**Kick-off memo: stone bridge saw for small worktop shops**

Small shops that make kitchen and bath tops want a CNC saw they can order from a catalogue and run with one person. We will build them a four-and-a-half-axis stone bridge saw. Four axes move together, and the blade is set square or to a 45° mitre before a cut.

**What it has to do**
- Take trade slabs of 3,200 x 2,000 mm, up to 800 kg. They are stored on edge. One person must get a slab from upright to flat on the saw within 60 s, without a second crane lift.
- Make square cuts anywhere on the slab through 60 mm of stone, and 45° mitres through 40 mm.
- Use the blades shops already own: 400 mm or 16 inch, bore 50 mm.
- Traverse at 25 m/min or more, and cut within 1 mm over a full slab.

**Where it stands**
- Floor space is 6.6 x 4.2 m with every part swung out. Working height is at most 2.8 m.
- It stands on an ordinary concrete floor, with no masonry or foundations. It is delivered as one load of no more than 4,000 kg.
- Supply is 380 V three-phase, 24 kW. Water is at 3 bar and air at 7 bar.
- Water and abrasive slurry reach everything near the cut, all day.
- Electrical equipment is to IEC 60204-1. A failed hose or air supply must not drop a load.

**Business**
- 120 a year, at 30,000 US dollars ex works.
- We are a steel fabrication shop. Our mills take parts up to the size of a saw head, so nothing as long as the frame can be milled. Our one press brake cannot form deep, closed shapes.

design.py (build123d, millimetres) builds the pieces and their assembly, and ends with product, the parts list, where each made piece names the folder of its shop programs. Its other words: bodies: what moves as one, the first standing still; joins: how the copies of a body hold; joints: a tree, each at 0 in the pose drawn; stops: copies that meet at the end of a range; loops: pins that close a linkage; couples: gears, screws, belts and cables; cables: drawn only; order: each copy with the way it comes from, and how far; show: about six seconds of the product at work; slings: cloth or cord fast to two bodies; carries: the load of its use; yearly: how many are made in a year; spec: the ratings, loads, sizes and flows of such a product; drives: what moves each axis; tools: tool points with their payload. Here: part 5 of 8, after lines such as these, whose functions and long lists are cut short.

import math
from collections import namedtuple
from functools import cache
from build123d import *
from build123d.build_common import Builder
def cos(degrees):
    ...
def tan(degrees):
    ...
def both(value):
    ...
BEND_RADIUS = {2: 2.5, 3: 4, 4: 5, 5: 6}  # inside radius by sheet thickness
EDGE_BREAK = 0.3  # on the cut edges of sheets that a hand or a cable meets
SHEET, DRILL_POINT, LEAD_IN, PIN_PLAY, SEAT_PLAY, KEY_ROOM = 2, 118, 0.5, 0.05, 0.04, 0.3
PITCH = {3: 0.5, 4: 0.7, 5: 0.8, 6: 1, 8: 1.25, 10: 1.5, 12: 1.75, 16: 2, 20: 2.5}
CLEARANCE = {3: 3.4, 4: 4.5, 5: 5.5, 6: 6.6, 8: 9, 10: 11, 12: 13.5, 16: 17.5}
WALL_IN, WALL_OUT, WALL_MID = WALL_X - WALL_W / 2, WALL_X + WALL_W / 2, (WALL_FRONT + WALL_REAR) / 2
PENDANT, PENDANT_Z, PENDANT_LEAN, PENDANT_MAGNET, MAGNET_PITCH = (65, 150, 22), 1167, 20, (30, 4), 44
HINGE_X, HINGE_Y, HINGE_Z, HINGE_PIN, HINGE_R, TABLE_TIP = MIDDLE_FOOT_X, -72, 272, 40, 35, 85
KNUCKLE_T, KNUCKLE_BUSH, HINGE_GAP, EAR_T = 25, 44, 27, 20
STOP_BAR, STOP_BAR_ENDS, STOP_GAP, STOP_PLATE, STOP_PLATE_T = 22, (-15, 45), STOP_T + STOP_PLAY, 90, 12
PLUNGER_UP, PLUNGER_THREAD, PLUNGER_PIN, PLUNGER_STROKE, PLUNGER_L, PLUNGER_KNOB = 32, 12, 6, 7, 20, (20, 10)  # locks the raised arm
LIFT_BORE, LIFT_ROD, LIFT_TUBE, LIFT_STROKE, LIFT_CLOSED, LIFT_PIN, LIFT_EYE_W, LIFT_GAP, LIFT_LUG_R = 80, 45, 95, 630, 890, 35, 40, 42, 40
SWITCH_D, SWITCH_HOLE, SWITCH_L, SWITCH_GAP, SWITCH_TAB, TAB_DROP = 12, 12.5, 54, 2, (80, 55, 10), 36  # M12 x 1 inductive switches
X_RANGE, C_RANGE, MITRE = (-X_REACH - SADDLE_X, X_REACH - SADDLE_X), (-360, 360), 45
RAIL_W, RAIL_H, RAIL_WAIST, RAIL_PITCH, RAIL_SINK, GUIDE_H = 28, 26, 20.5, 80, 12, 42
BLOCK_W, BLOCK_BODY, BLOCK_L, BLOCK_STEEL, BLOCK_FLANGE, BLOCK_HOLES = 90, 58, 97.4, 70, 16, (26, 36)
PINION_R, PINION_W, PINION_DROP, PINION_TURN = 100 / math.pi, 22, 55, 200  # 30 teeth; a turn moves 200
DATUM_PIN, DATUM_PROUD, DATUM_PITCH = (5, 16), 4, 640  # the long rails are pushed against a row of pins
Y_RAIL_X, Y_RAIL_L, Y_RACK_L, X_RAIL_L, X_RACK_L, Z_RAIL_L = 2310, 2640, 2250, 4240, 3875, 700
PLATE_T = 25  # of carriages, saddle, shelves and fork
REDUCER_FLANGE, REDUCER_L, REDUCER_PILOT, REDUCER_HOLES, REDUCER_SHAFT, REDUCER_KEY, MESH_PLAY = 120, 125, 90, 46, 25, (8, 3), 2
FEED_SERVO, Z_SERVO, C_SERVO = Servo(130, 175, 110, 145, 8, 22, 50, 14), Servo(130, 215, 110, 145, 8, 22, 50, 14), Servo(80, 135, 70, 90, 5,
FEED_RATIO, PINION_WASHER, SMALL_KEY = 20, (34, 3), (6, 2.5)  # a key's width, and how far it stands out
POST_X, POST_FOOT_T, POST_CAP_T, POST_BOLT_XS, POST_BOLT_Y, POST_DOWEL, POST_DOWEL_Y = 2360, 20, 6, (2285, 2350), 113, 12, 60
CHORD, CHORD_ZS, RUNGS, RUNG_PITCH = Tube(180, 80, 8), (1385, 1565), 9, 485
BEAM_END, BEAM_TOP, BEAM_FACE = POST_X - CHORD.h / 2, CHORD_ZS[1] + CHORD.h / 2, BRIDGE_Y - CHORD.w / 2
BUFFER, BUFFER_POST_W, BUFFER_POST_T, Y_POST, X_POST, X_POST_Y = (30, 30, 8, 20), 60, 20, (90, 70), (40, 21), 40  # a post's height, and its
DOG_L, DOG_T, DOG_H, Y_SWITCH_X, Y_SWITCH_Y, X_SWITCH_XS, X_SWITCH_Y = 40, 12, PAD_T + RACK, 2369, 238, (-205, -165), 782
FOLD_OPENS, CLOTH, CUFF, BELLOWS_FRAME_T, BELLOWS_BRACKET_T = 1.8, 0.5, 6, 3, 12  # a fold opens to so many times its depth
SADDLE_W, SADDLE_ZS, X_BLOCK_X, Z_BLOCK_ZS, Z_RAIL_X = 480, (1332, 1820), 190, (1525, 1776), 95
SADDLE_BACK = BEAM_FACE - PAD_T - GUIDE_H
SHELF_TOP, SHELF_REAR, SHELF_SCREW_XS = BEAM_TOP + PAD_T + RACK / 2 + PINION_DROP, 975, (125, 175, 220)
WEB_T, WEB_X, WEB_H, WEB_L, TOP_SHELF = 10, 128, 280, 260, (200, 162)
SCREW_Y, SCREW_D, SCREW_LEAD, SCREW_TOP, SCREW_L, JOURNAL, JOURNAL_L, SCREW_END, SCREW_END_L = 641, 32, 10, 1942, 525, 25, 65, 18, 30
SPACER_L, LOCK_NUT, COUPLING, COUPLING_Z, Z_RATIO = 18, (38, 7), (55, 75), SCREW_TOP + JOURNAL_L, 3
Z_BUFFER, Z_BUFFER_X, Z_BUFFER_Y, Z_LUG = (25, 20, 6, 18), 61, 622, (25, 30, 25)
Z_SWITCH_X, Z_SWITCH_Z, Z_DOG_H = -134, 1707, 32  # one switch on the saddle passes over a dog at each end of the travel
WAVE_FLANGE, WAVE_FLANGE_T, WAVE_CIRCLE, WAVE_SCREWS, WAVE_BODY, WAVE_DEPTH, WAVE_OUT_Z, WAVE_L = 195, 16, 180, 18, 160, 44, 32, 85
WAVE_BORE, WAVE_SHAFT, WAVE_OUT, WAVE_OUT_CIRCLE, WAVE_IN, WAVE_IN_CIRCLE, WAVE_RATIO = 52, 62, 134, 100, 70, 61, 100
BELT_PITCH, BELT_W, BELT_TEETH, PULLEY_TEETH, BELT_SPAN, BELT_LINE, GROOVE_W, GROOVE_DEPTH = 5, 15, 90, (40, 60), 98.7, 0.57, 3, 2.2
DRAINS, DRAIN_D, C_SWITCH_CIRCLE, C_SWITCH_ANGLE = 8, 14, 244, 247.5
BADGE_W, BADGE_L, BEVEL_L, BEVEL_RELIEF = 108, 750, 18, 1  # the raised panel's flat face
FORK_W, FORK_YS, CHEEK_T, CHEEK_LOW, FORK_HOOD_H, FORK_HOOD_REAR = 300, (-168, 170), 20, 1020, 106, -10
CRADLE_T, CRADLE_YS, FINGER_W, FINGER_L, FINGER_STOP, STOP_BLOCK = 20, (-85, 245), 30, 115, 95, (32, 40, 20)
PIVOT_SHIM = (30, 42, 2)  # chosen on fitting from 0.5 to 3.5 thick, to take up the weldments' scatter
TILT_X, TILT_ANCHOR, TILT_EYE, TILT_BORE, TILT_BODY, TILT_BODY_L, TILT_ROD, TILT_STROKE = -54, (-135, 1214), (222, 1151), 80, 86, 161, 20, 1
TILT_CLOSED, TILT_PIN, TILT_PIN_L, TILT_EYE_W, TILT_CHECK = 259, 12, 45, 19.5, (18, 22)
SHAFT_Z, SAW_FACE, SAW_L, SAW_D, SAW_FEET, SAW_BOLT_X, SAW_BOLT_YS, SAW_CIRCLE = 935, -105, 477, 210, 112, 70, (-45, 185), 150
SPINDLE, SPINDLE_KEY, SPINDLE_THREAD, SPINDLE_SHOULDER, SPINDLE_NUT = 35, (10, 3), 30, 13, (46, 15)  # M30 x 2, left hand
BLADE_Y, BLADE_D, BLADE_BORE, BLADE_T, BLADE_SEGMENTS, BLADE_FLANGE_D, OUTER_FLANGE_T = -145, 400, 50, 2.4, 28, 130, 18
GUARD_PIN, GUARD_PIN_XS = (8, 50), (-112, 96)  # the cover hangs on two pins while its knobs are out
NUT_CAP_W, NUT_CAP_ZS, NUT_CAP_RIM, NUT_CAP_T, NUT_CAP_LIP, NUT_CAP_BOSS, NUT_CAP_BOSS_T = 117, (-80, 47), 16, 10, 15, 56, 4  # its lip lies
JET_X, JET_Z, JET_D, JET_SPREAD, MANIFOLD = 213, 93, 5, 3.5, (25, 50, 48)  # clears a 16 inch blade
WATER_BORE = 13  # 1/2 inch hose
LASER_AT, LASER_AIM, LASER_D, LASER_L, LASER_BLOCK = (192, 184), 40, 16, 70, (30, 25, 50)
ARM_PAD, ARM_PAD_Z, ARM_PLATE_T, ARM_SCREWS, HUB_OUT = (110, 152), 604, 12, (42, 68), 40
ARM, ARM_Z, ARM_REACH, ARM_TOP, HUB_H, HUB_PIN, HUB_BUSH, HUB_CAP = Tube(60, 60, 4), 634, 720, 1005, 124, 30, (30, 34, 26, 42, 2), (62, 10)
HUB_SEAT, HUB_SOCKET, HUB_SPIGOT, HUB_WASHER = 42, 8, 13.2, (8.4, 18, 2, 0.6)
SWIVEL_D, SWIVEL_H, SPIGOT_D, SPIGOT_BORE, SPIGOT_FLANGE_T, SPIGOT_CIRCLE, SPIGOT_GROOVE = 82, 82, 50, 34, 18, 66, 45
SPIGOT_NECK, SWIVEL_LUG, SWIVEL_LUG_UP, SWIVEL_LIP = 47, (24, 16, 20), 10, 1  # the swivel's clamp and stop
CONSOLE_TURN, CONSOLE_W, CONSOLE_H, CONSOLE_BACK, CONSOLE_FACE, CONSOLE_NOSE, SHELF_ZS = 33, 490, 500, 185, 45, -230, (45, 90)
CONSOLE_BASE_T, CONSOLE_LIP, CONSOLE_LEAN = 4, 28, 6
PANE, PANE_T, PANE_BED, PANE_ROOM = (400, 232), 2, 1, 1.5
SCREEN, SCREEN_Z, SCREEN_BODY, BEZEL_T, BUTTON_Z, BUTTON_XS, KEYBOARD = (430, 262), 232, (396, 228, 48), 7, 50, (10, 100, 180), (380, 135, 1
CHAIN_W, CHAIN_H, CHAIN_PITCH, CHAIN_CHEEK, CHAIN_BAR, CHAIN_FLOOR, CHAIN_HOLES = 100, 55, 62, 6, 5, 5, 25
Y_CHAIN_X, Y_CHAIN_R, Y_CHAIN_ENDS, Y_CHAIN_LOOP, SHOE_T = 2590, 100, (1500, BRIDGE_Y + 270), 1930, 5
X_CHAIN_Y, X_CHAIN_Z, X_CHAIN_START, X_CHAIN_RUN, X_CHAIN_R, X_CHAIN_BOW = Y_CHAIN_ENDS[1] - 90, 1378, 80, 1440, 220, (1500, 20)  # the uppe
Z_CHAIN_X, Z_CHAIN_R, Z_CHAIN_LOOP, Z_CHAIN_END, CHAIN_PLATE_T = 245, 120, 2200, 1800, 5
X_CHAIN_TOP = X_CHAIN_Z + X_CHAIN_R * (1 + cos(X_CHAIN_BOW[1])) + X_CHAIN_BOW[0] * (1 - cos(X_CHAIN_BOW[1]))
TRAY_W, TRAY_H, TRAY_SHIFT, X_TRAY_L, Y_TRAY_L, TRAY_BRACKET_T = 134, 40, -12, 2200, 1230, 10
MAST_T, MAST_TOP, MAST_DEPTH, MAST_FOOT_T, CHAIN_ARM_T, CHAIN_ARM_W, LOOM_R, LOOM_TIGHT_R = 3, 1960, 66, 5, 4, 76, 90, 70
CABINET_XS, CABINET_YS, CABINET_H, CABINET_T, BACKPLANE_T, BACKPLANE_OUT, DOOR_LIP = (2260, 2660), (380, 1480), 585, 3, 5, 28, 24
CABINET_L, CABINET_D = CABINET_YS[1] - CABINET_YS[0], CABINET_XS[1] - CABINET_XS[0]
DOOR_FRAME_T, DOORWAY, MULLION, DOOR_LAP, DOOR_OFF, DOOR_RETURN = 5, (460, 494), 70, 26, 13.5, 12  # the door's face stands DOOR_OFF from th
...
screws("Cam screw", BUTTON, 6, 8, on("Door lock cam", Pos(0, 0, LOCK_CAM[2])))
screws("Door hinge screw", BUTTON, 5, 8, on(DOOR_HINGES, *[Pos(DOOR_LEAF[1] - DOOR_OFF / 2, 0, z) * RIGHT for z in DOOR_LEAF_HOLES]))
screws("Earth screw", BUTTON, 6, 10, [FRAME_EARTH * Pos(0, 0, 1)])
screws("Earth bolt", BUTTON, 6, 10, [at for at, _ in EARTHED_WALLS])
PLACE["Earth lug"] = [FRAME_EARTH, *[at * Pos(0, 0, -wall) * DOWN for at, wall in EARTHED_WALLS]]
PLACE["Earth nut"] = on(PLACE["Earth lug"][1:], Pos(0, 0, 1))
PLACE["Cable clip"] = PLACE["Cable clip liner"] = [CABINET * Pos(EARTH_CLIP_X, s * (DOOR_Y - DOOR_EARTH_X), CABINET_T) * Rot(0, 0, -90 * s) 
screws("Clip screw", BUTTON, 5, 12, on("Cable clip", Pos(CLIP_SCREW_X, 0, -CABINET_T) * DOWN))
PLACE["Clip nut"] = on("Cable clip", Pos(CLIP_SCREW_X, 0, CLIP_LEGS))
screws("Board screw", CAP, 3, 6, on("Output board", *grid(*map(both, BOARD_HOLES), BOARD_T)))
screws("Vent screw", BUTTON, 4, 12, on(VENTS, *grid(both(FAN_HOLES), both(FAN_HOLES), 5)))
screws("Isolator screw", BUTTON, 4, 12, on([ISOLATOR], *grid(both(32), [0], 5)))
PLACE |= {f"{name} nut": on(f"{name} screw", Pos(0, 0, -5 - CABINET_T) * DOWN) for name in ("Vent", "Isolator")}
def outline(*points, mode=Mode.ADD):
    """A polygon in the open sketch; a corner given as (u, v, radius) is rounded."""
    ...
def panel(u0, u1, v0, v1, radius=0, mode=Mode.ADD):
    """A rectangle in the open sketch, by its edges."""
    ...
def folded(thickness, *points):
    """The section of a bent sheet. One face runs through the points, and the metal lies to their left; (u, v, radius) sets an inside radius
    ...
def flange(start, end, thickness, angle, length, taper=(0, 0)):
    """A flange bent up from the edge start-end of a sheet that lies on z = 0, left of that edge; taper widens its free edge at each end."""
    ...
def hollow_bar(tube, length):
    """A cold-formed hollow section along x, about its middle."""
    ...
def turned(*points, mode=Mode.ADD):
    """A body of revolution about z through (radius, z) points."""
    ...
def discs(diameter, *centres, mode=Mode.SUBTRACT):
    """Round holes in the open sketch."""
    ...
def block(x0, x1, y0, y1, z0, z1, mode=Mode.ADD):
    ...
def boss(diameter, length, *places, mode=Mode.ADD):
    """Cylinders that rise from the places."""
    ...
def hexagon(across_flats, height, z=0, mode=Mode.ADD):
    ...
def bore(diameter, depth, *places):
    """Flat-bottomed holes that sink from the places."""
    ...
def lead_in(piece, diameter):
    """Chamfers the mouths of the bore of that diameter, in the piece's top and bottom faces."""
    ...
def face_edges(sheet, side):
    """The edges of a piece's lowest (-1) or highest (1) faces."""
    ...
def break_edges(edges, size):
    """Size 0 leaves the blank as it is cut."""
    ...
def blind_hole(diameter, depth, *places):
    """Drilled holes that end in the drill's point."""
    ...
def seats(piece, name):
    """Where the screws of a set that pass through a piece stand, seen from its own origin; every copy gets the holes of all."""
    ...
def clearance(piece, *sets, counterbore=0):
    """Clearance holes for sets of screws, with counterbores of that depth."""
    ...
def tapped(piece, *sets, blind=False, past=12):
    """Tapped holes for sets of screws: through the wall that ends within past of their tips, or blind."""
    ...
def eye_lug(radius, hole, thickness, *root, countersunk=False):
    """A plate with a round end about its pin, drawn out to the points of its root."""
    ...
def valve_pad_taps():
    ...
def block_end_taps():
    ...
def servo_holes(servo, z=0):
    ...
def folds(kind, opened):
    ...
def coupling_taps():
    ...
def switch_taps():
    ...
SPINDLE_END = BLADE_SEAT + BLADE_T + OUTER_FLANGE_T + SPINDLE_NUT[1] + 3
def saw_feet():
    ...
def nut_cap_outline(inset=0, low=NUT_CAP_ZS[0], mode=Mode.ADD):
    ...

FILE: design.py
def make_nut_cap_face():
    """Seen from the inside."""
    half = NUT_CAP_W / 2 - NUT_CAP_RIM - 1
    with BuildPart() as face:
        with BuildSketch():
            nut_cap_outline()
        extrude(amount=SHEET)
        flange((-half, NUT_CAP_ZS[0]), (half, NUT_CAP_ZS[0]), SHEET, MITRE, NUT_CAP_LIP)
    return face.part


def make_nut_cap_boss():
    with BuildPart() as disc:
        boss(NUT_CAP_BOSS, NUT_CAP_BOSS_T, UP)
    return disc.part


@cache
def make_star_knob():
    with BuildPart() as knob:
        with BuildSketch(Plane.XY.offset(13)) as star:
            Circle(20)
            with PolarLocations(22.4, 7):
                Circle(6, mode=Mode.SUBTRACT)
            fillet(star.vertices(), 2.4)
        extrude(amount=13)
        boss(14, 13, UP)
        boss(9, 15, UP, mode=Mode.SUBTRACT)
    return knob.part


@cache
def make_knob_stud():
    with BuildPart() as stud:
        turned((0, -20), (3.3, -20), (4, -19.3), (4, 0), (4.5, 0), (4.5, 15), (0, 15))
    return stud.part


def make_water_manifold():
    """Two jets straddle the blade's rim and wet both its faces."""
    width, height, depth = MANIFOLD
    with BuildPart() as manifold:
        block(*both(width / 2), 10 - height + 2, 12, 0, depth)
        blind_hole(14.5, LASER_OUT + JET_SPREAD + 4, DOWN)
        bore(16, 16, DOWN)  # M16 x 1.5
        bore(JET_D, width / 2, *[Pos(-width / 2, 0, LASER_OUT + z) * LEFT for z in both(JET_SPREAD)])
        tapped("Water manifold", "Manifold screw", blind=True)
    return manifold.part


HOSE_MOUTH = Pos(0, -40, 24) * FRONT


def make_hose_elbow():
    with BuildPart() as elbow:
        boss(16, 12, DOWN)
        hexagon(22, 13)
        boss(20, 35, UP)
        boss(WATER_BORE, 40, HOSE_MOUTH * DOWN)
        boss(14.3, 3, *on([HOSE_MOUTH], *[Pos(0, 0, -z) for z in (6, 13, 20)]))
        bore(10, 41, Pos(0, 0, -12) * DOWN, HOSE_MOUTH)
    return elbow.part


def make_laser_holder():
    width, length, depth = LASER_BLOCK
    with BuildPart() as holder:
        block(*both(width / 2), *both(length / 2), 0, depth)
        bore(LASER_D + 0.03, length, Pos(0, length / 2, LASER_OUT) * BACK)
        tapped("Laser holder", "Laser holder screw", blind=True)
        tapped("Laser holder", "Laser set screw", past=1)
    return holder.part


def make_line_laser():
    with BuildPart() as laser:
        turned((0, 3), (4, 3), (4, 0), (LASER_D / 2 - 0.6, 0), (LASER_D / 2, 0.6), (LASER_D / 2, LASER_L - 8), (4, LASER_L - 6), (4, LASER_L), (0, LASER_L))
    return laser.part


# ================================================================== console
def make_arm_pad():
    with BuildPart() as pad:
        with BuildSketch():
            RectangleRounded(*ARM_PAD, 6)
        extrude(amount=ARM_PLATE_T)
        tapped("Arm pad", "Arm bracket screw")
    return pad.part


def make_arm_bracket():
    with BuildPart() as bracket:
        with BuildSketch():
            RectangleRounded(*ARM_PAD, 6)
        extrude(amount=ARM_PLATE_T)
        clearance("Arm bracket", "Arm bracket screw")
    return bracket.part


@cache
def make_bracket_ear():
    return eye_lug(ARM.w / 2 + 1, HUB_SEAT, ARM_PLATE_T, (ARM.w / 2, HUB_OUT), (-ARM.w / 2, HUB_OUT))


def make_hub_tube():
    with BuildPart() as tube:
        hollow_bar(ARM, HUB_H - 2 * ARM_PLATE_T)
    return tube.part


@cache
def make_hub_plate():
    with BuildPart() as plate:
        with BuildSketch():
            RectangleRounded(ARM.w, ARM.w, 2)
            discs(HUB_BUSH[1], (0, 0))
        extrude(amount=ARM_PLATE_T)
        lead_in(plate, HUB_BUSH[1])
    return plate.part


def make_hub_pin():
    """Its collar sits in the lower ear and its end in the cap, 1 short of the floor."""
    (across, thickness), r, collar, length = HUB_CAP, (HUB_PIN - PIN_PLAY) / 2, (HUB_SEAT - PIN_PLAY) / 2, 2 * HUB_SPAN + ARM_PLATE_T + HUB_SOCKET - 1
    with BuildPart() as pin:
        turned((0, -length), (r - 1, -length), (r, 2 - length), (r, 1 - ARM_PLATE_T), (collar - LEAD_IN, 1 - ARM_PLATE_T), (collar, 1 + LEAD_IN - ARM_PLATE_T), (collar, 0), (across / 2, 0),
               (across / 2, thickness - 3), (across / 2 - 3, thickness), (0, thickness))
        tapped("Hub pin", "Hub screw", blind=True)
    return pin.part


def make_hub_cap():
    """Its spigot slides in the upper ear and bears on the bush's flange."""
    (across, thickness), spigot, hole = HUB_CAP, (HUB_SEAT - PIN_PLAY) / 2, CLEARANCE[8] / 2
    with BuildPart() as cap:
        turned((hole, HUB_SOCKET - HUB_SPIGOT), (HUB_PIN / 2, HUB_SOCKET - HUB_SPIGOT), (HUB_PIN / 2, -HUB_SPIGOT), (spigot - LEAD_IN, -HUB_SPIGOT), (spigot, LEAD_IN - HUB_SPIGOT), (spigot, 0),
               (across / 2, 0), (across / 2, thickness - 3), (across / 2 - 3, thickness), (hole, thickness))
    return cap.part


def make_hub_washer():
    """Drawn pressed to half its free cone."""
    inside, outside, thickness, cone = HUB_WASHER
    with BuildPart() as washer:
        turned((inside / 2, cone / 2), (outside / 2 - 1, 0), (outside / 2, 0), (outside / 2, thickness), (inside / 2 + 1, thickness + cone / 2), (inside / 2, thickness + cone / 2))
    return washer.part


ARM_INLET = Pos(170 - ARM_REACH / 2, ARM.w / 2) * BACK


def make_arm_tube():
    with BuildPart() as tube:
        hollow_bar(ARM, ARM_REACH - ARM.w)
        bore(ARM_HOLE, ARM.wall, ARM_INLET)
    return tube.part


def make_elbow_back():
    with BuildPart() as back:
        with BuildSketch():
            folded(ARM.wall, (0, -ARM.h), (ARM.w, -ARM.h, ARM.w - ARM.wall - 8), (ARM.w, 0))
        extrude(amount=ARM.w / 2 - ARM.wall, both=True)
    return back.part


@cache
def make_elbow_side():
    with BuildPart() as side:
        with BuildSketch():
            outline((0, 0), (0, -ARM.h), (ARM.w, -ARM.h, ARM.w - 8), (ARM.w, 0))
        extrude(amount=ARM.wall)
    return side.part


def make_arm_upright():
    with BuildPart() as tube:
        hollow_bar(ARM, ARM_TOP - ARM_Z - ARM.h / 2)
    return tube.part


def make_swivel_sleeve():
    r, inside = SWIVEL_D / 2, SPIGOT_D / 2
    with BuildPart() as sleeve:
        turned((inside, 0), (r - 1, 0), (r, 1), (r, SWIVEL_H - 1), (r - 1, SWIVEL_H), (inside + 1, SWIVEL_H), (inside, SWIVEL_H - 1))
        bore(8, r, Pos(0, r, SWIVEL_H - SPIGOT_GROOVE) * BACK)
    return sleeve.part


def make_swivel_lug():
    width, depth, height = SWIVEL_LUG
    with BuildPart() as lug:
        with BuildSketch():
            panel(*both(width / 2), 0, SWIVEL_D / 2 + depth, 3)
            discs(SWIVEL_D, (0, 0))
        extrude(amount=height)
    return lug.part


def make_swivel_spigot():
    """Runs greased in the sleeve; the knob's stud stands in its groove and clamps it there."""
    r, inside, end, groove = SPIGOT_D / 2 - 0.04, SPIGOT_BORE / 2, SPIGOT_FLANGE_T + SWIVEL_H - 12, SPIGOT_FLANGE_T + SPIGOT_GROOVE
    rim = SWIVEL_D / 2 - SWIVEL_LIP
    with BuildPart() as spigot:
        turned((inside + 1, 0), (rim - 1, 0), (rim, 1), (rim, SPIGOT_FLANGE_T), (r, SPIGOT_FLANGE_T), (r, groove - 4.3), (SPIGOT_NECK / 2, groove - 4.3),
               (SPIGOT_NECK / 2, groove + 4.3), (r, groove + 4.3), (r, end - 1), (r - 1, end), (inside + 1, end), (inside, end - 1), (inside, 1))
        tapped("Swivel spigot", "Spigot screw")
        tapped("Swivel spigot", "Swivel stop screw")
    return spigot.part


def make_console_base():
    front, top = CONSOLE_NOSE + SHEET, CONSOLE_H - SHEET
    with BuildPart() as base:
        with BuildSketch():
            folded(CONSOLE_BASE_T, (front, CONSOLE_LIP), (front, 0), (CONSOLE_BACK, 0), (CONSOLE_BACK, top), (CONSOLE_BACK - CONSOLE_LIP, top))
        extrude(amount=CONSOLE_W / 2 - SHEET - 0.5, both=True)
        bore(SPIGOT_BORE, CONSOLE_BASE_T, FRONT)
        clearance("Console base", "Spigot screw")
        tapped("Console base", "Console screw")
    return base.part


def console_profile(grown=0):
    inside = BEND_RADIUS[SHEET] + grown
    return ((CONSOLE_BACK, CONSOLE_H), (CONSOLE_FACE + (CONSOLE_H - SHELF_ZS[1]) * tan(CONSOLE_LEAN), CONSOLE_H, 16 + grown),
            (CONSOLE_FACE, SHELF_ZS[1], BEND_RADIUS[SHEET]), (CONSOLE_NOSE, SHELF_ZS[0], inside), (CONSOLE_NOSE, 0))


def make_console_shell(edge=EDGE_BREAK):
    with BuildPart() as shell:
        with BuildSketch():
            folded(SHEET, *console_profile())
        extrude(amount=CONSOLE_W / 2 - SHEET, both=True)
        break_edges(shell.edges().group_by(Axis.Y)[0] + shell.edges().group_by(Axis.X)[-1], edge)
        face = Plane(SIDEWAYS.inverse() * CONSOLE.inverse() * CONSOLE_PANEL)
        with BuildSketch(face):
            with Locations((0, SCREEN_Z)):
                RectangleRounded(SCREEN_BODY[0] + 2, SCREEN_BODY[1] + 2, 3)
            discs(22.4, *grid(BUTTON_XS, [BUTTON_Z]), mode=Mode.ADD)
        extrude(amount=-SHEET, mode=Mode.SUBTRACT)
        bore(18, SHEET, SIDEWAYS.inverse() * CONSOLE.inverse() * CONSOLE_SHELF * Pos(0, KEYBOARD[1] / 4))
        clearance("Console shell", "Console screw", "Panel screw", "Keyboard screw")
    return shell.part


@cache
def make_console_side(edge=EDGE_BREAK):
    with BuildPart() as side:
        with BuildSketch():
            outline(*console_profile(SHEET), (CONSOLE_BACK, 0, 7))
        extrude(amount=SHEET)
        break_edges(face_edges(side, -1) + face_edges(side, 1), edge)
    return side.part


def make_panel_pc():
    with BuildPart() as case:
        with BuildSketch():
            RectangleRounded(*SCREEN, 6)
        extrude(amount=BEZEL_T)
        with BuildSketch():
            RectangleRounded(*SCREEN_BODY[:2], 3)
        extrude(amount=-SCREEN_BODY[2])
        block(*both(PANE[0] / 2 + PANE_ROOM), *both(PANE[1] / 2 + PANE_ROOM), BEZEL_T - PANE_T - PANE_BED, BEZEL_T, Mode.SUBTRACT)
        bore(4, SHEET + 5.5, *seats("Panel PC", "Panel screw"))
    return case.part


def make_panel_gasket():
    with BuildPart() as gasket:
        with BuildSketch():
            Rectangle(*PANE)
            Rectangle(PANE[0] - 12, PANE[1] - 12, mode=Mode.SUBTRACT)
        extrude(amount=PANE_BED)
    return gasket.part


def make_panel_glass():
    with BuildPart() as glass:
        block(*both(PANE[0] / 2), *both(PANE[1] / 2), 0, PANE_T)
    return glass.part


def make_keyboard():
    width, depth, height = KEYBOARD
    with BuildPart() as keyboard:
        with BuildSketch():
            RectangleRounded(width, depth, 6)
        extrude(amount=height)
        with Locations((0, 0, height)), GridLocations(20, 21, 18, 6):
            Box(17, 18, 6)
        bore(4, SHEET + 8, *seats("Keyboard", "Keyboard screw"))
    return keyboard.part


def button_barrel(collar_h):
    turned((0, -16), (10.4, -16), (11, -15.4), (11, 0), (14.75, 0), (14.75, collar_h - 2), (12.7, collar_h), (0, collar_h))


def make_start_button():
    with BuildPart() as button:
        button_barrel(11)
        boss(21, 13, UP)
    return button.part


def make_emergency_stop():
    with BuildPart() as button:
        button_barrel(11)
        turned((0, 11), (9, 11), (9, 20), (20, 20, 1.5), (20, 39, 9), (0, 39))
    return button.part


def make_mode_selector():
    with BuildPart() as selector:
        button_barrel(9)
        block(*both(3.5), *both(12), 9, 25)
    return selector.part


@cache
def make_button_contacts():
    """The nut, with the contact blocks that clip on behind it."""
    with BuildPart() as contacts:
        boss(29, 16, UP)
        block(*both(14.75), *both(19), 16, 45)
        boss(22, 15, UP, mode=Mode.SUBTRACT)
    return contacts.part


# ================================================================== chains, trays, cabinet and services
def chain_band(steps, start, end, inner, outer):
    """A stretch of a chain's side, between two distances from its centre line."""
    frames = [after(UP, steps, start + (end - start) * k / 2) for k in range(3)]
    outline(*[tuple((at * Pos(0, v)).position)[:2] for v, run in ((outer, frames), (inner, frames[::-1])) for at in run])


@cache
def make_chain(name):
    """Side plates pinned at each pitch, with a bar over and under the cables in every link."""
    steps, half = CHAINS[name], CHAIN_H / 2
    length = sum(map(length_of, steps))
    count = round((length - 2 * CHAIN_PITCH) / CHAIN_PITCH)
    pins = [CHAIN_PITCH + (length - 2 * CHAIN_PITCH) * k / count for k in range(count + 1)]
    with BuildPart() as chain:
        with BuildSketch(mode=Mode.PRIVATE) as cheek:
            edge = [(0, half), *((s + ds, half - notch) for s in pins for ds, notch in ((-7, 0), (0, 7), (7, 0))), (length, half)]
            outline(*[tuple((after(UP, steps, s) * Pos(0, side * v)).position)[:2] for side in SIDES for s, v in edge[::-side]])
            discs(11, *[after(UP, steps, s).position for s in pins])
        for z in (-CHAIN_W / 2, CHAIN_W / 2 - CHAIN_CHEEK):
            extrude(cheek.sketch.moved(Pos(0, 0, z)), amount=CHAIN_CHEEK, dir=(0, 0, 1))
        with BuildSketch():
            for a, b in zip(pins, pins[1:]):
                for side in SIDES:
                    chain_band(steps, (a + b) / 2 - 13, (a + b) / 2 + 13, side * (half - 2 - CHAIN_BAR), side * (half - 2))
            for start, side in zip((4, length - CHAIN_PITCH + 10), CHAIN_FLOORS[name]):
                chain_band(steps, start, start + CHAIN_PITCH - 14, side * (half - CHAIN_FLOOR), side * half)
        extrude(amount=CHAIN_W / 2 - 1, both=True)
        bore(CLEARANCE[6], CHAIN_FLOOR, *chain_seats(name))
    return chain.part


def chain_tray(name, length, edge):
    with BuildPart() as tray:
        with BuildSketch(Plane.YZ):
            folded(SHEET, (-TRAY_W / 2, TRAY_H), (-TRAY_W / 2, 0), (TRAY_W / 2, 0), (TRAY_W / 2, TRAY_H))
        extrude(amount=length / 2, both=True)
        break_edges(face_edges(tray, 1), edge)
        clearance(name, "Chain screw")
    return tray.part


def make_y_tray(edge=EDGE_BREAK):
    return chain_tray("Y tray", Y_TRAY_L, edge)


@cache
def make_x_tray(edge=EDGE_BREAK):
    return chain_tray("X tray", X_TRAY_L, edge)


def tray_bracket(middle):
    near, far = middle - TRAY_W / 2, middle + TRAY_W / 2
    with BuildPart() as bracket:
        with BuildSketch():
            outline((0, 10), (near - 4, -13, 3), (far, -13, 5), (far, 0), (near - 1, 0), (near - 1, 56, 3), (0, 64))
        extrude(amount=TRAY_BRACKET_T / 2, both=True)
    return bracket.part


@cache
def make_y_tray_bracket():
    return tray_bracket(Y_CHAIN_X - WALL_OUT)

@cache
def make_x_tray_bracket():
    return tray_bracket(X_CHAIN_Y + TRAY_SHIFT - BEAM_FACE - CHORD.w)


def make_chain_shoe():
    half = CHAIN_W / 2 + 5
    with BuildPart() as shoe:
        with BuildSketch():
            outline((-155, -110, 8), (half, -110, 40), (half, CHAIN_PITCH, 6), (-half, CHAIN_PITCH, 6), (-half, -15, 6), (-155, -15, 8))
        extrude(amount=SHOE_T)
        clearance("Chain shoe", "Chain shoe screw", "Chain screw")
    return shoe.part


def make_chain_arm():
    top = X_CHAIN_TOP - CHAIN_H / 2 - CHAIN_ARM_T - SHELF_TOP
    with BuildPart() as arm:
        with BuildSketch():
            folded(CHAIN_ARM_T, (-46, 0), (0, 0), (0, top), (X_CHAIN_Y + CHAIN_W / 2 + 5 - SHELF_REAR, top))
        extrude(amount=CHAIN_ARM_W / 2, both=True)
        clearance("Chain arm", "Mast screw", "Chain screw")
    return arm.part


def make_mast():
    half = CHAIN_W / 2 + BEND_RADIUS[MAST_T] + MAST_T
    with BuildPart() as mast:
        with BuildSketch():
            folded(MAST_T, (-half, MAST_DEPTH), (-half, -MAST_T), (half, -MAST_T), (half, MAST_DEPTH))
        extrude(amount=MAST_TOP - SHELF_TOP - MAST_FOOT_T)
        clearance("Mast", "Chain screw")
    return mast.part


def make_mast_foot():
    with BuildPart() as foot:
        with BuildSketch():
            panel(-95, CHAIN_W / 2 + 14, -10, MAST_DEPTH + 10, 6)
        extrude(amount=MAST_FOOT_T)
        clearance("Mast foot", "Mast screw")
    return foot.part


def make_chain_plate():
    with BuildPart() as plate:
        with BuildSketch():
            panel(WEB_X - 18 - Z_CHAIN_X, CHAIN_W / 2 + 3, *both(CHAIN_PITCH / 2 + 8), 6)
        extrude(amount=CHAIN_PLATE_T)
        clearance("Chain plate", "Chain plate screw", "Chain screw")
    return plate.part


def make_cabinet():
    """Floor, back and roof, with lips for the door frame; the loom leaves through a sealed plate in the roof."""
    with BuildPart() as cabinet:
        with BuildSketch():
            folded(CABINET_T, (CABINET_D, CABINET_H - DOOR_LIP), (CABINET_D, CABINET_H), (0, CABINET_H), (0, 0), (CABINET_D, 0), (CABINET_D, DOOR_LIP))
        extrude(amount=CABINET_L / 2 - CABINET_T, both=True)
        with BuildSketch(Plane(PLACE["Cabinet"][0].inverse() * PLACE["Loom grommet"][0])):
            RectangleRounded(*LOOM_WINDOW)
        extrude(amount=-CABINET_T, mode=Mode.SUBTRACT)
        bore(MAINS_GLAND[0] + 0.4, CABINET_T, PLACE["Cabinet"][0].inverse() * MAINS_IN)
        clearance("Cabinet", "Sill screw", "Clip screw")
    return cabinet.part


def cabinet_end(name, vent, screw_sets, *holes):
    with BuildPart() as end:
        with BuildSketch():
            RectangleRounded(CABINET_D, CABINET_H, BEND_RADIUS[CABINET_T] + CABINET_T)
            with Locations(PLACE[name][0].inverse() * vent):
                RectangleRounded(FAN + 2, FAN + 2, 4, mode=Mode.SUBTRACT)
            for d, at in holes:
                discs(d, PLACE[name][0].inverse() * at)
        extrude(amount=-CABINET_T)
        clearance(name, *screw_sets)
    return end.part


def make_cabinet_front_end():
    return cabinet_end("Cabinet front end", VENTS[0], ("Vent screw", "Isolator screw"), (52, ISOLATOR), (CABLE_HOLE, CONSOLE_OUT))


def make_cabinet_rear_end():
    return cabinet_end("Cabinet rear end", VENTS[1], ("Vent screw", "Earth bolt"), (CABLE_HOLE, PACK_OUT))


def make_backplane():
    half, back = CABINET_H / 2 - 20, CABINET_T - BACKPLANE_OUT
    with BuildPart() as plate:
        with BuildSketch(Plane.YZ):
            folded(BACKPLANE_T, (half, back), (half, 0), (-half, 0), (-half, back))
        extrude(amount=CABINET_L / 2 - 20, both=True)
        tapped("Backplane", "Cabinet unit screw")
        bore(3, BACKPLANE_T, *on([Pos(*BOARD_AT)], *grid(*map(both, BOARD_HOLES))))
    return plate.part


def make_door_frame(edge=EDGE_BREAK):
    """Welded on all round; the doors' seals lie on its flat face."""
    with BuildPart() as frame:
        with BuildSketch():
            RectangleRounded(CABINET_L, CABINET_H - 2 * CABINET_T, 4)
            with Locations(*grid(both(DOOR_Y), [0])):
                RectangleRounded(*DOORWAY, 10, mode=Mode.SUBTRACT)
        extrude(amount=DOOR_FRAME_T)
        break_edges(face_edges(frame, -1) + face_edges(frame, 1), edge)
        tapped("Door frame", "Door hinge screw")
    return frame.part


@cache
def make_cabinet_door():
    """Seen from the inside, with a returned edge all round."""
    bend = BEND_RADIUS[SHEET] + SHEET
    u, v = (size / 2 - bend for size in DOOR)
    corners = [Vector(-u, -v), Vector(u, -v), Vector(u, v), Vector(-u, v)]
    with BuildPart() as door:
        with BuildSketch():
            Rectangle(2 * u, 2 * v)
            discs(LOCK_D + 0.4, (LOCK_X, 0))
        extrude(amount=SHEET)
        for start, end in zip(corners, corners[1:] + corners[:1]):
            relief = (end - start).normalized() * BEVEL_RELIEF
            flange(start + relief, end - relief, SHEET, 90, DOOR_RETURN - bend)
        clearance("Cabinet door", "Earth bolt")
    return door.part


@cache
def make_door_seal():
    """Drawn at its free height."""
    width, height = DOOR_SEAL
    with BuildPart() as seal:
        with BuildSketch():
            RectangleRounded(*[size + 6 + 2 * width for size in DOORWAY], 10 + width)
            RectangleRounded(*[size + 6 for size in DOORWAY], 10, mode=Mode.SUBTRACT)
        extrude(amount=height)
    return seal.part


@cache
def make_door_hinge_pin():
    """The half that is screwed to the frame."""
    d, length = DOOR_HINGE
    with BuildPart() as half:
        turned((0, -length), (d / 2, -length, 4), (d / 2, 0), (DOOR_HINGE_PIN[0] / 2, 0), (DOOR_HINGE_PIN[0] / 2, DOOR_HINGE_PIN[1], 1.5), (0, DOOR_HINGE_PIN[1]))
        block(-DOOR_OFF / 2, DOOR_LEAF[1] - DOOR_OFF / 2, *both(d / 2), -DOOR_LEAF[0], -2)
        clearance("Door hinge pin", "Door hinge screw")
    return half.part


@cache
def make_door_hinge_socket():
    """The half that is welded to the door."""
    d, length = DOOR_HINGE
    with BuildPart() as half:
        turned((0, 0), (d / 2, 0), (d / 2, length, 4), (0, length))
        block(0, DOOR_HINGE_OUT, -2, 2, 2, length - 5)
        boss(DOOR_HINGE_PIN[0] + 0.2, DOOR_HINGE_PIN[1] + 2, UP, mode=Mode.SUBTRACT)
    return half.part


@cache
def make_door_lock():
    r, inside = LOCK_D / 2, LOCK_SPINDLE / 2 + 0.05
    with BuildPart() as housing:
        turned((inside + 2, -4), (r + 1, -4), (r + 3, -2), (r + 3, 0), (r, 0), (r, LOCK_L - 1), (r - 0.8, LOCK_L - 0.2), (inside, LOCK_L - 0.2), (inside, 6), (inside + 2, 6))
    return housing.part


@cache
def make_door_lock_spindle():
    """A square key turns it."""
    with BuildPart() as spindle:
        turned((0, 3), (LOCK_SPINDLE / 2 + 1.9, 3), (LOCK_SPINDLE / 2 + 1.9, 6), (LOCK_SPINDLE / 2, 6), (LOCK_SPINDLE / 2, LOCK_L), (0, LOCK_L))
        block(*both(LOCK_SQUARE / 2), *both(LOCK_SQUARE / 2), -3, LOCK_L + LOCK_CAM[2] - 0.2)
        bore(6, 10, Pos(0, 0, LOCK_L + LOCK_CAM[2] - 0.2))
    return spindle.part


@cache
def make_door_lock_nut():
    with BuildPart() as nut:
        hexagon(LOCK_D + 5, 4)
        boss(LOCK_D, 4, UP, mode=Mode.SUBTRACT)
    return nut.part


def make_door_lock_cam():
    """Its edges are bent back as ramps, which draw the door onto its seal."""
    (reach, width, thickness), (run, rise) = LOCK_CAM, CAM_RAMP
    face = [(-width / 2 - run, rise), (-width / 2, 0), (width / 2, 0), (width / 2 + run, rise)]
    with BuildPart() as cam:
        with BuildSketch(Plane.YZ.offset(-width / 2)):
            outline(*face, *[(u, v + thickness) for u, v in face[::-1]])
        extrude(amount=reach + width / 2)
        with BuildSketch():
            Rectangle(LOCK_SQUARE + 0.1, LOCK_SQUARE + 0.1)
        extrude(amount=thickness, mode=Mode.SUBTRACT)
    return cam.part


def make_service_plate():
    with BuildPart() as plate:
        with BuildSketch(Plane.YZ):
            folded(BACKPLANE_T, (SERVICE_PLATE[1], 0), (BACKPLANE_T, 0), (BACKPLANE_T, SERVICE_FOOT))
        extrude(amount=SERVICE_PLATE[0] / 2, both=True)
        tapped("Service plate", "Service unit screw")
        clearance("Service plate", "Sill screw")
    return plate.part


@cache
def make_unit(name):
    """A bought device with a tab above and below, stepped back for its terminals."""
    (width, height, depth), (tab, tab_t) = UNITS[name].size, UNIT_TAB
    with BuildPart() as unit:
        with BuildSketch(Plane.YZ):
            outline((-height / 2, 0), (height / 2, 0), (height / 2, 0.7 * depth), (0.36 * height, 0.7 * depth), (0.36 * height, depth, 3),
                    (-0.36 * height, depth, 3), (-0.36 * height, 0.7 * depth), (-height / 2, 0.7 * depth))
        extrude(amount=width / 2, both=True)
        block(*both(unit_holes(name)[-1].position.X + 12), *both(height / 2 + tab), 0, tab_t)
        bore(CLEARANCE[5], tab_t, *unit_holes(name))
        bore(min(6, 0.08 * height), 5, *grid(row(max(3, int(width // 16)), 12), both(0.43 * height), 0.7 * depth))
    return unit.part


@cache
def make_vent(depth):
    """A louvred filter frame; with depth, a fan stands behind it."""
    with BuildPart() as vent:
        with BuildSketch():
            RectangleRounded(FAN + 38, FAN + 38, 6)
            discs(CLEARANCE[4], *grid(both(FAN_HOLES), both(FAN_HOLES)))
        extrude(amount=5)
        with BuildSketch():
            RectangleRounded(FAN, FAN, 4)
        extrude(amount=-depth)
        block(*both(FAN / 2 - 4), *both(FAN / 2 - 4), -depth, 0, Mode.SUBTRACT)
        with GridLocations(0, 12, 1, 15):
            Box(FAN - 20, 8, 10, mode=Mode.SUBTRACT)
    return vent.part


def make_grommet(width, height, radius, wall=CABINET_T, leads=()):
    """A rubber edge for an opening of that size in a wall; with leads, a shut plate that grips each of them."""
    with BuildPart() as grommet:
        layers = [(2, wall + 4, GROMMET_LIP, Mode.ADD), (0, wall, 2 * GROMMET_LIP, Mode.SUBTRACT), (0, wall, 0, Mode.ADD)]
        for z, depth, grown, mode in layers if leads else [*layers, (2, wall + 4, -GROMMET_LIP, Mode.SUBTRACT)]:
            with BuildSketch(Plane.XY.offset(z)):
                if width == 2 * radius:
                    Circle(radius + grown)
                else:
                    RectangleRounded(width + 2 * grown, height + 2 * grown, radius + grown)
            extrude(amount=-depth, mode=mode)
        for d, x, y in leads:
            bore(d, wall + 4, Pos(x, y, 2))
    return grommet.part


def make_end_grommet(leads):
    return make_grommet(CABLE_HOLE, CABLE_HOLE, CABLE_HOLE / 2, leads=leads.values())


def make_loom_grommet():
    return make_grommet(*LOOM_WINDOW, leads=[(lane.d, lane.across, -LAYER * lane.layer) for lane in LANES.values()])


def make_isolator():
    with BuildPart() as switch:
        with BuildSketch():
            RectangleRounded(80, 80, 6)
            discs(CLEARANCE[4], *grid(both(32), [0]))
        extrude(amount=5)
        boss(50, 75, DOWN)
        boss(46, 14, UP)
        block(*both(6), *both(32), 5, 34)
    return switch.part


def make_mains_gland():
    d, flats, cable = MAINS_GLAND
    with BuildPart() as gland:
        turned((0, -9), (d / 2 - 0.7, -9), (d / 2, -8.3), (d / 2, 0), (flats / 2 - 1, 0), (flats / 2 - 1, 36, 8), (0, 36))
        hexagon(flats, 8.6)
        bore(cable, 45, Pos(0, 0, 36))
    return gland.part


def make_gland_nut():
    with BuildPart() as nut:
        hexagon(MAINS_GLAND[1] + 1, 5)
        bore(MAINS_GLAND[0], 5, Pos(0, 0, 5))
    return nut.part


@cache
def make_board_standoff():
    with BuildPart() as standoff:
        hexagon(5.5, BOARD_STANDOFF)
        boss(3, 6, DOWN)
        bore(3, 6, Pos(0, 0, BOARD_STANDOFF))
    return standoff.part


def make_earth_lug():
    with BuildPart() as lug:
        with BuildSketch():
            Circle(6.5)
            panel(*both(3), -26, 0)
            discs(CLEARANCE[6], (0, 0))
        extrude(amount=1)
        boss(7, 12, Pos(0, -14, 3.5) * FRONT)
    return lug.part


@cache
def make_cable_clip():
    """The steel band of a P-clip; the lead runs along y."""
    loop, bend, upper = CLIP_AXIS - CLIP_T / 2, CLIP_BEND + CLIP_T / 2, CLIP_LEGS - CLIP_T / 2
    fall = math.degrees(math.asin((CLIP_AXIS - upper - bend) / (loop + bend)))
    knee = (loop + bend) * cos(fall)
    with BuildPart() as band:
        with BuildLine(Plane.XZ) as path:
            Line((CLIP_END, CLIP_T / 2), (0, CLIP_T / 2))
            CenterArc((0, CLIP_AXIS), loop, -90, -270 - fall)
            CenterArc((knee, upper + bend), bend, 180 - fall, 90 + fall)
            Line((knee, upper), (CLIP_END, upper))
        with BuildSketch(Plane((CLIP_END, 0, CLIP_T / 2), x_dir=(0, 1, 0), z_dir=(-1, 0, 0))):
            Rectangle(CLIP_W, CLIP_T)
        sweep(path=path.line)
        bore(CLIP_HOLE, CLIP_LEGS, Pos(CLIP_SCREW_X, 0, CLIP_LEGS))
        fillet(band.edges().filter_by(Axis.Z).group_by(Axis.X)[-1], 0.4 * CLIP_W)
    return band.part


@cache
def make_cable_clip_liner():
    with BuildPart() as liner:
        with BuildSketch(Plane.YZ) as channel:
            panel(*both(LINER_W / 2), -LINER_LIP, CLIP_T + LINER_T)
            panel(*both(CLIP_W / 2 + 0.05), -0.05, CLIP_T + 0.05, mode=Mode.SUBTRACT)
            panel(*both(CLIP_W / 2 - 2), -2 * LINER_LIP, 0, mode=Mode.SUBTRACT)
        extrude(amount=LINER_RUN)
        revolve(channel.sketch, Axis((0, 0, CLIP_AXIS), (0, 1, 0)), LINER_ARC)
        split(bisect_by=Plane.XY)
    return liner.part


def make_output_board():
    with BuildPart() as board:
        with BuildSketch():
            Rectangle(*BOARD)
            discs(3.2, *grid(*map(both, BOARD_HOLES)))
        extrude(amount=BOARD_T)
    return board.part


def make_power_pack():
    width, length, height = PACK_TANK
    with BuildPart() as pack:
        with BuildSketch():
            RectangleRounded(width, length, 14)
        extrude(amount=height)
        block(*both(80), *both(length / 2 + 28), 0, PACK_FOOT_T)
        with Locations((0, -45, height)):  # motor
            Cylinder(70, 30, align=(Align.CENTER, Align.CENTER, Align.MIN))
            with Locations((0, 0, 30)):
                Cylinder(88, 270, align=(Align.CENTER, Align.CENTER, Align.MIN))
        block(80, 130, -85, -5, height + 110, height + 200)  # terminal box
        block(-40, 60, 60, 130, height, height + 90)  # valve manifold
        boss(44, 60, Pos(10, 95, height + 90))
        boss(40, 25, Pos(-68, 110, height))
        clearance("Power pack", "Sill screw")
    return pack.part


# ================================================================== what the pieces are
S235, S355, DC01, C45, STAINLESS, ALUMINIUM, BRASS = "mild steel S235", "structural steel S355", "steel DC01", "steel C45", "stainless steel 304", "aluminium 6061-T6", "brass C360"
WHITE, RED, GREY, POLISHED, BLACKENED, ZINC = "#e6e7e9 paint", "#e6280c paint", "#45474a paint", "polished stainless steel", "blackened steel", "zinc steel"
PIECES = {}


def made(material, finish, *names):
    PIECES.update({name: {"folder": name.lower().replace(" ", "_"), "material": material, "finish": finish} for name in names})


def bought(name, sold_as, material=None, finish=None, grams=None, *threads, **more):
    words = {"bought": sold_as, "material": material, "finish": finish, "grams": grams, "threads": list(threads), **more}
    PIECES[name] = {word: value for word, value in words.items() if value}


def point(place):
    return [round(v, 3) + 0 for v in place.position]


def way(place, direction=(0, 0, 1)):
    return [round(v, 5) + 0 for v in (place * Pos(*direction)).position - place.position]


def thread(d, depth, *places, pitch=None, male=False):
    """Threads of a part that run down from the places."""
    return [{"male": male, "d": d, "pitch": pitch or PITCH[d], "from": point(at), "to": point(at * Pos(0, 0, -depth))} for at in places]


PIECES.update({name: {"bought": f"{screw.standard} M{screw.d}x{screw.length}"} for name, screw in SCREW.items()})

made(S235, WHITE, "Top beam", "Leg", "Foot plate", "Toe gusset", "Left sill", "Right sill", "Front brace", "Rear brace", "Left skin", "Right skin", "Wall pocket",
     "Pocket end", "Wall end plate", "Front base beam", "Rear base beam", "Stringer", "Rear tie", "Middle foot", "Middle foot plate", "Lifting lug", "Rest pad")
made(S235, RED, "Inner trough", "Outer trough")
made(DC01, RED, "Hood", "Hood side", "Chin", "Chin side")
bought("Levelling nut", "ISO4035 M20")
bought("Pendant", "wireless CNC hand pendant with magnetic back, 2 AA cells", "ABS", "black plastic", 240)
bought("Pendant magnet", "MAGNET {}x{}".format(*PENDANT_MAGNET))

made(S235, WHITE, "Table rail", "Joist", "Inner noggin", "Outer noggin", "Inner deck", "Outer deck", "Hinge seat", "Hinge bracket", "Hinge ear", "Hinge pad", "Hinge rib",
     "Hinge leaf", "Knuckle", "Base lug", "Table lug", "Stop bar", "Stop plate", "Switch tab")
made(S355, WHITE, "Slab stop")
PLUNGER = "indexing plunger M12 x 1.5 with spring, pin 6, stainless"
bought("Stop plunger", PLUNGER, "stainless steel", "stainless steel", 22, *thread(PLUNGER_THREAD, STOP_PLATE_T, UP, pitch=1.5, male=True))
bought("Stop plunger pin", PLUNGER, "stainless steel, hardened", "stainless steel", 28)
PIECES["Stop plate"]["threads"] = thread(PLUNGER_THREAD, STOP_PLATE_T, Pos(0, PLUNGER_UP, STOP_PLATE_T), pitch=1.5)
made("pine", "pine", "Slat")
made(C45, ZINC, "Hinge pin", "Lift pin")
LIFT_CYLINDER = f"hydraulic cylinder {LIFT_BORE}/{LIFT_ROD} x {LIFT_STROKE}, eye ends for {LIFT_PIN} mm pins, valve pad, 180 bar"
bought("Lift barrel", LIFT_CYLINDER, "steel", "grey paint", 18500, *thread(8, 12, *valve_pad_taps()))
bought("Lift rod", LIFT_CYLINDER, "steel, hard chromed", "chrome", 12400)

bought("Knuckle bush", f"wrapped composite bush {HINGE_PIN} x {KNUCKLE_BUSH} x {KNUCKLE_T}", "mild steel strip with sintered bronze and PTFE lining", "tin-plated steel", 50)
bought("Hinge circlip", "shaft circlip DIN 471 40 x 1.75, groove 37.5 x 1.85", "spring steel", "blackened spring steel", 6, flexible=True)
bought("Lift circlip", "shaft circlip DIN 471 35 x 1.5, groove 33 x 1.6", "spring steel", "blackened spring steel", 4, flexible=True)
bought("Holding valve", "flanged double counterbalance valve G3/8, 250 bar, set to 130 bar", "steel", ZINC, 1900)
bought("Valve block", "hydraulic double throttle check valve G3/8, 250 bar", "steel", "black paint", 3600)
bought("Tee block", "hydraulic two-line tee manifold G3/8, 250 bar", "steel", ZINC, 3400)
bought("Pipe clamp", "twin pipe clamp DIN 3015-3 for 12 mm pipes", "PP", "green plastic", 45)

made(S235, WHITE, "Y rail pad", "Y rack pad", "Y buffer post", "Y switch dog")
made(S235, GREY, "Carriage plate", "Post foot", "End post", "Post cap", "Chord", "Rung", "X rail pad", "X rack pad", "X buffer post", "X switch dog", "Bellows bracket", "Jack block")
made(S235, ZINC, "Pinion washer")
made(STAINLESS, POLISHED, "Housing", "Housing inner side", "Housing left side", "Housing right side", "Housing skirt")
bought("Leaf dowel", f"ISO2338 {POST_DOWEL}x30")
bought("Post dowel", f"ISO2338 {POST_DOWEL}x40")
for axis in "XY":
    bought(f"{axis} datum pin", "ISO2338 {}x{}".format(*DATUM_PIN))
for axis, length in (("X", X_RAIL_L), ("Y", Y_RAIL_L), ("Z", Z_RAIL_L)):
    guide = f"profile rail and carriage 30, flanged, {length} long, 38.7 kN"
    bought(f"{axis} rail", guide, "bearing steel", "ground steel", round(4.47 * length))
    bought(f"{axis} block", guide, "bearing steel", "ground steel", 1090, *thread(10, BLOCK_FLANGE, *grid(*map(both, BLOCK_HOLES), GUIDE_H)), *thread(5, 8, *block_end_taps()))
for axis, length in (("X", X_RACK_L), ("Y", Y_RACK_L)):
    rack_set = f"helical rack and pinion set, module 2, 24 x 24 x {length}, 30 teeth, hardened and ground"
    bought(f"{axis} rack", rack_set, "steel C45", "ground steel", round(4.1 * length))
    bought(f"{axis} pinion", rack_set, "case-hardened steel", "blackened steel", 780)
for name, (kind, length, stretch, squeeze) in (BELLOWS | Z_COVERS).items():
    count = folds(kind, length + stretch)
    closed = count * kind.shut + 2 * CUFF
    assert closed <= length - squeeze, f"{name} is solid before the buffer"
    cover = f"pleated way cover {kind.width} x {kind.depth}, coated fabric with end frames, {count} folds, {closed:.0f} closed to {length + stretch:.0f} open, {length:.0f} as drawn"
    bought(name, cover, "fabric", "black fabric", round(kind.width * (length + stretch) / 200))
for name, sizes, grams in (("Buffer", BUFFER, (27, 18)), ("Z buffer", Z_BUFFER, (11, 11))):
    buffer = "rubber buffer {} x {} M{}, stud {} mm".format(*sizes)
    bought(name, buffer, "rubber, 55 shore a", "black rubber", grams[0])
    bought(f"{name} stud", buffer, "zinc steel", ZINC, grams[1], *thread(*sizes[2:], UP, male=True))
for drive, ratio, servo, motor, grams in (("Feed", FEED_RATIO, FEED_SERVO, "1.5 kW, 4.8 N m, 3000 rpm, absolute encoder", 6200),
                                          ("Z", Z_RATIO, Z_SERVO, "2.4 kW, 7.7 N m, 3000 rpm, absolute encoder, 24 V spring-applied brake", 9200)):
    reducer = f"planetary reducer 120, {ratio} to 1, keyed shaft 25, keyed input 22"
    bought(f"{drive} reducer", reducer, "steel and aluminium", "aluminium", 5200, *thread(10, 20, *[at * DOWN for at in grid(both(REDUCER_HOLES), both(REDUCER_HOLES))]),
           *thread(8, 20, *servo_holes(servo, REDUCER_L)))
    bought(f"{drive} reducer output", reducer, "alloy steel", "bright steel", 1900, *thread(8, 22, Pos(0, 0, 0.5 - PINION_DROP - PINION_W / 2) * DOWN))
    bought(f"{drive} reducer input", reducer, "alloy steel", "bright steel", 350)
    bought(f"{drive} servo", f"AC servo motor 130, 400 V, {motor}", "aluminium", "black paint", grams)
    bought(f"{drive} servo shaft", f"AC servo motor 130, 400 V, {motor}", "steel", "bright steel", 2000)

made(S235, GREY, "Saddle plate", "Drive shelf", "Striker", "Ram plate", "Ram floor", "Ram web", "Ram shelf", "Z rail pad", "Z buffer lug", "Z switch dog", "Ram pan", "Cable hanger")
made(S235, BLACKENED, "Nut bracket", "Thrust block", "Bearing retainer", "Foot block")
made(C45, BLACKENED, "Bearing spacer")
made(DC01, ZINC, "Coupling guard")
made(S235, ZINC, "Motor nut plate")
made(STAINLESS, "stainless steel", "Cable sleeve")
made(ALUMINIUM, "aluminium", "Large pulley", "Deck pillar", "Motor deck")
made(ALUMINIUM, "#7c7e82 anodised aluminium", "C flange")
made(DC01, RED, "Motor cover", "Motor cover front", "Lower ram cover", "Upper ram cover", "Ram cover lid", "Raised panel")
BALL_SCREW = f"ball screw and nut {SCREW_D} x {SCREW_LEAD}, thread {SCREW_L} long, 47.1 kN"
bought("Ball screw", BALL_SCREW, "bearing steel", "bright steel", 3450, *thread(JOURNAL, 18, Pos(0, 0, JOURNAL_L), pitch=1.5, male=True))
bought("Ball nut", BALL_SCREW, "bearing steel", "grey steel", 935)
bought("Screw lock nut", "shaft lock nut KM5, M25x1.5, self-locking", "steel", BLACKENED, 28, *thread(JOURNAL, LOCK_NUT[1], Pos(0, 0, LOCK_NUT[1]), pitch=1.5))
bought("Screw circlip", "shaft circlip DIN 471 25 x 1.2, groove 23.9 x 1.3", "spring steel", "blackened spring steel", 2, flexible=True)
bought("Sleeve circlip", "shaft circlip DIN 471 50 x 2, groove 47 x 2.15", "spring steel", "blackened spring steel", 10, flexible=True)
bought("Coupling", "backlash-free jaw coupling 55 x 75, 60 N m, keyed hubs 18 and 25", "aluminium", "aluminium", 330, *thread(6, 15, *coupling_taps()))
bought("Oil distributor", "metering oil distributor, 5 outlets, with plugs for those not used", "zinc", "white paint", 150)
for rings, sold_as, grams in (("Thrust", "angular contact ball bearing 7205 B, 25 x 52 x 15, 15 kN, sealed", (85, 45)),
                              ("Foot", "deep groove ball bearing 6205-2RS, 25 x 52 x 15, 14 kN, sealed", (85, 45)),
                              ("Sleeve", "thin section bearing 50 x 66 x 8, radial, 5 kN", (37, 25))):
    bought(f"{rings} outer ring", sold_as, "bearing steel", "ground steel", grams[0])
    bought(f"{rings} inner ring", sold_as, "bearing steel", "ground steel", grams[1])
WAVE_UNIT = "strain wave reducer, hollow unit 45, 100 to 1, 353 N m, bore 52"
bought("Wave reducer", WAVE_UNIT, "alloy steel", "grey steel", 6800)
bought("Wave reducer output", WAVE_UNIT, "bearing steel", "bright steel", 2000, *thread(8, 12, *ring(WAVE_OUT_CIRCLE, 12, WAVE_OUT_Z)))
bought("Wave reducer input", WAVE_UNIT, "alloy steel", "bright steel", 860, *thread(4, 4.5, *[at * DOWN for at in ring(WAVE_IN_CIRCLE, 6, WAVE_OUT_Z + 1 - WAVE_L)]))
bought("Small pulley", "timing pulley HTD 5M, 40 teeth, 15 mm belt, bore 19, keyway", "aluminium 6061", "aluminium", 170, *thread(5, 10.5, Pos(0, 20, BELT_W / 2 + 6.5) * BACK))
bought("Toothed belt", f"timing belt round-tooth 5 mm, 15 wide, endless, {BELT_TEETH * BELT_PITCH} long, {BELT_TEETH} teeth", "rubber", "black rubber", 23, flexible=True)
bought("C servo", "AC servo motor 80, 400 V, 750 W, 2.4 N m, 3000 rpm, absolute encoder", "aluminium", "black paint", 2200)
bought("C servo shaft", "AC servo motor 80, 400 V, 750 W, 2.4 N m, 3000 rpm, absolute encoder", "steel", "bright steel", 700)

made(S235, GREY, "Fork top", "Cheek", "Anchor lug", "Stop block", "Cradle plate", "Cradle ear", "Tilt lever", "Guard plate")
made(DC01, GREY, "Guard rim", "Guard face")
made(S235, GREY, "Guard lug")
made(DC01, RED, "Fork hood", "Nut cap face")
made(S235, RED, "Nut cap rim", "Nut cap boss")
made(C45, ZINC, "Pivot pin")
made(STAINLESS, "stainless steel", "Inner flange", "Outer flange")
made(BRASS, "brass", "Water manifold")
made(ALUMINIUM, "aluminium", "Laser holder")
bought("Stop nut", "ISO4035 M12")
bought("Guard pin", "ISO2338 {}x{}".format(*GUARD_PIN), "stainless steel", "stainless steel")
bought("Switch nut", "ISO4035 M12x1")
bought("Front switch nut", "ISO4035 M12x1")
PIECES["Stop block"]["threads"] = thread(12, STOP_BLOCK[2], Pos(0, 0, STOP_BLOCK[2]))
PIECES["Carriage plate"]["threads"] = thread(SWITCH_D, PLATE_T, *grid([Y_SWITCH_X - Y_RAIL_X], both(Y_SWITCH_Y), PLATE_T / 2), pitch=1)
PIECES["Drive shelf"]["threads"] = thread(SWITCH_D, PLATE_T, *grid(X_SWITCH_XS, [X_SWITCH_Y - SADDLE_BACK], PLATE_T), pitch=1)
PIECES["Cheek"]["threads"] = thread(SWITCH_D, CHEEK_T, *switch_taps(), pitch=1)
PIECES["Saddle plate"]["threads"] = thread(SWITCH_D, PLATE_T, Pos(Z_SWITCH_X, Z_SWITCH_Z - SADDLE_ZS[0], PLATE_T), pitch=1)
PIECES["Ram floor"]["threads"] = thread(SWITCH_D, PLATE_T, *ring(C_SWITCH_CIRCLE, 1, PLATE_T, C_SWITCH_ANGLE), pitch=1)
bought("Inductive switch", "inductive proximity switch M12 x 1, 4 mm, 24 V PNP, IP68, with lead", "brass", "nickel", 30, *thread(SWITCH_D, SWITCH_L - 6, DOWN, pitch=1, male=True))
bought("Pivot bush", "flanged sintered bush 30 x 38 x 25, flange 46 x 4", "sintered bronze SINT-A50, oil-soaked", "bronze, brass-coloured", 85)
bought("Pivot shim", "shim washer DIN 988 {} x {} x {}".format(*PIVOT_SHIM), "stainless steel", "stainless steel", 11)
TILT_CYLINDER = f"round air cylinder {TILT_BORE} x {TILT_STROKE} with a pilot-operated check valve in each port, eyes for {TILT_PIN} mm pins, 3520 N out and 3300 N in at 7 bar"
bought("Tilt barrel", TILT_CYLINDER, "aluminium", "aluminium", 1900)
bought("Tilt rod", TILT_CYLINDER, "stainless steel", "stainless steel", 750)
bought("Tilt pin", f"shoulder screw {TILT_PIN} x {TILT_PIN_L}, M10, ISO 7379, 12.9", "alloy steel 12.9", BLACKENED, 62, *thread(10, 13, Pos(0, 0, -3), male=True))
bought("Tilt nut", "ISO7040 M10")
SAW_MOTOR = "stone saw motor 15 kW, 380 V, 2930 rpm, IP55, thermistor, keyed shaft 35 with M30 x 2 left-hand nut"
bought("Saw motor", SAW_MOTOR, "aluminium and electrical steel", "#b01818 paint", 58000, *thread(12, 26, *saw_feet()), *thread(8, 18, *ring(SAW_CIRCLE, 4, 0, 45)))
bought("Saw shaft", SAW_MOTOR, "steel", "bright steel", 20000, *thread(SPINDLE_THREAD, SPINDLE_NUT[1] + 6, Pos(0, 0, SPINDLE_END), pitch=2, male=True))
# Shaft and nut have a left-hand thread, which the blade's clockwise run draws tight; threads are listed without a hand
bought("Blade nut", "hexagon nut M30 x 2, left hand, stainless", "stainless steel", "stainless steel", 130, *thread(SPINDLE_THREAD, SPINDLE_NUT[1], Pos(0, 0, SPINDLE_NUT[1]), pitch=2))
bought("Blade", f"segmented diamond blade {BLADE_D} x 3.2, bore {BLADE_BORE}", "alloy steel", "#2c2c2e steel", 2400)
bought("Star knob", "star knob 40, M8x20 stud, DIN 6336", "pa6, glass-filled", "black plastic", 17)
bought("Knob stud", "star knob 40, M8x20 stud, DIN 6336", "zinc steel", ZINC, 14, *thread(8, 20, UP, male=True))
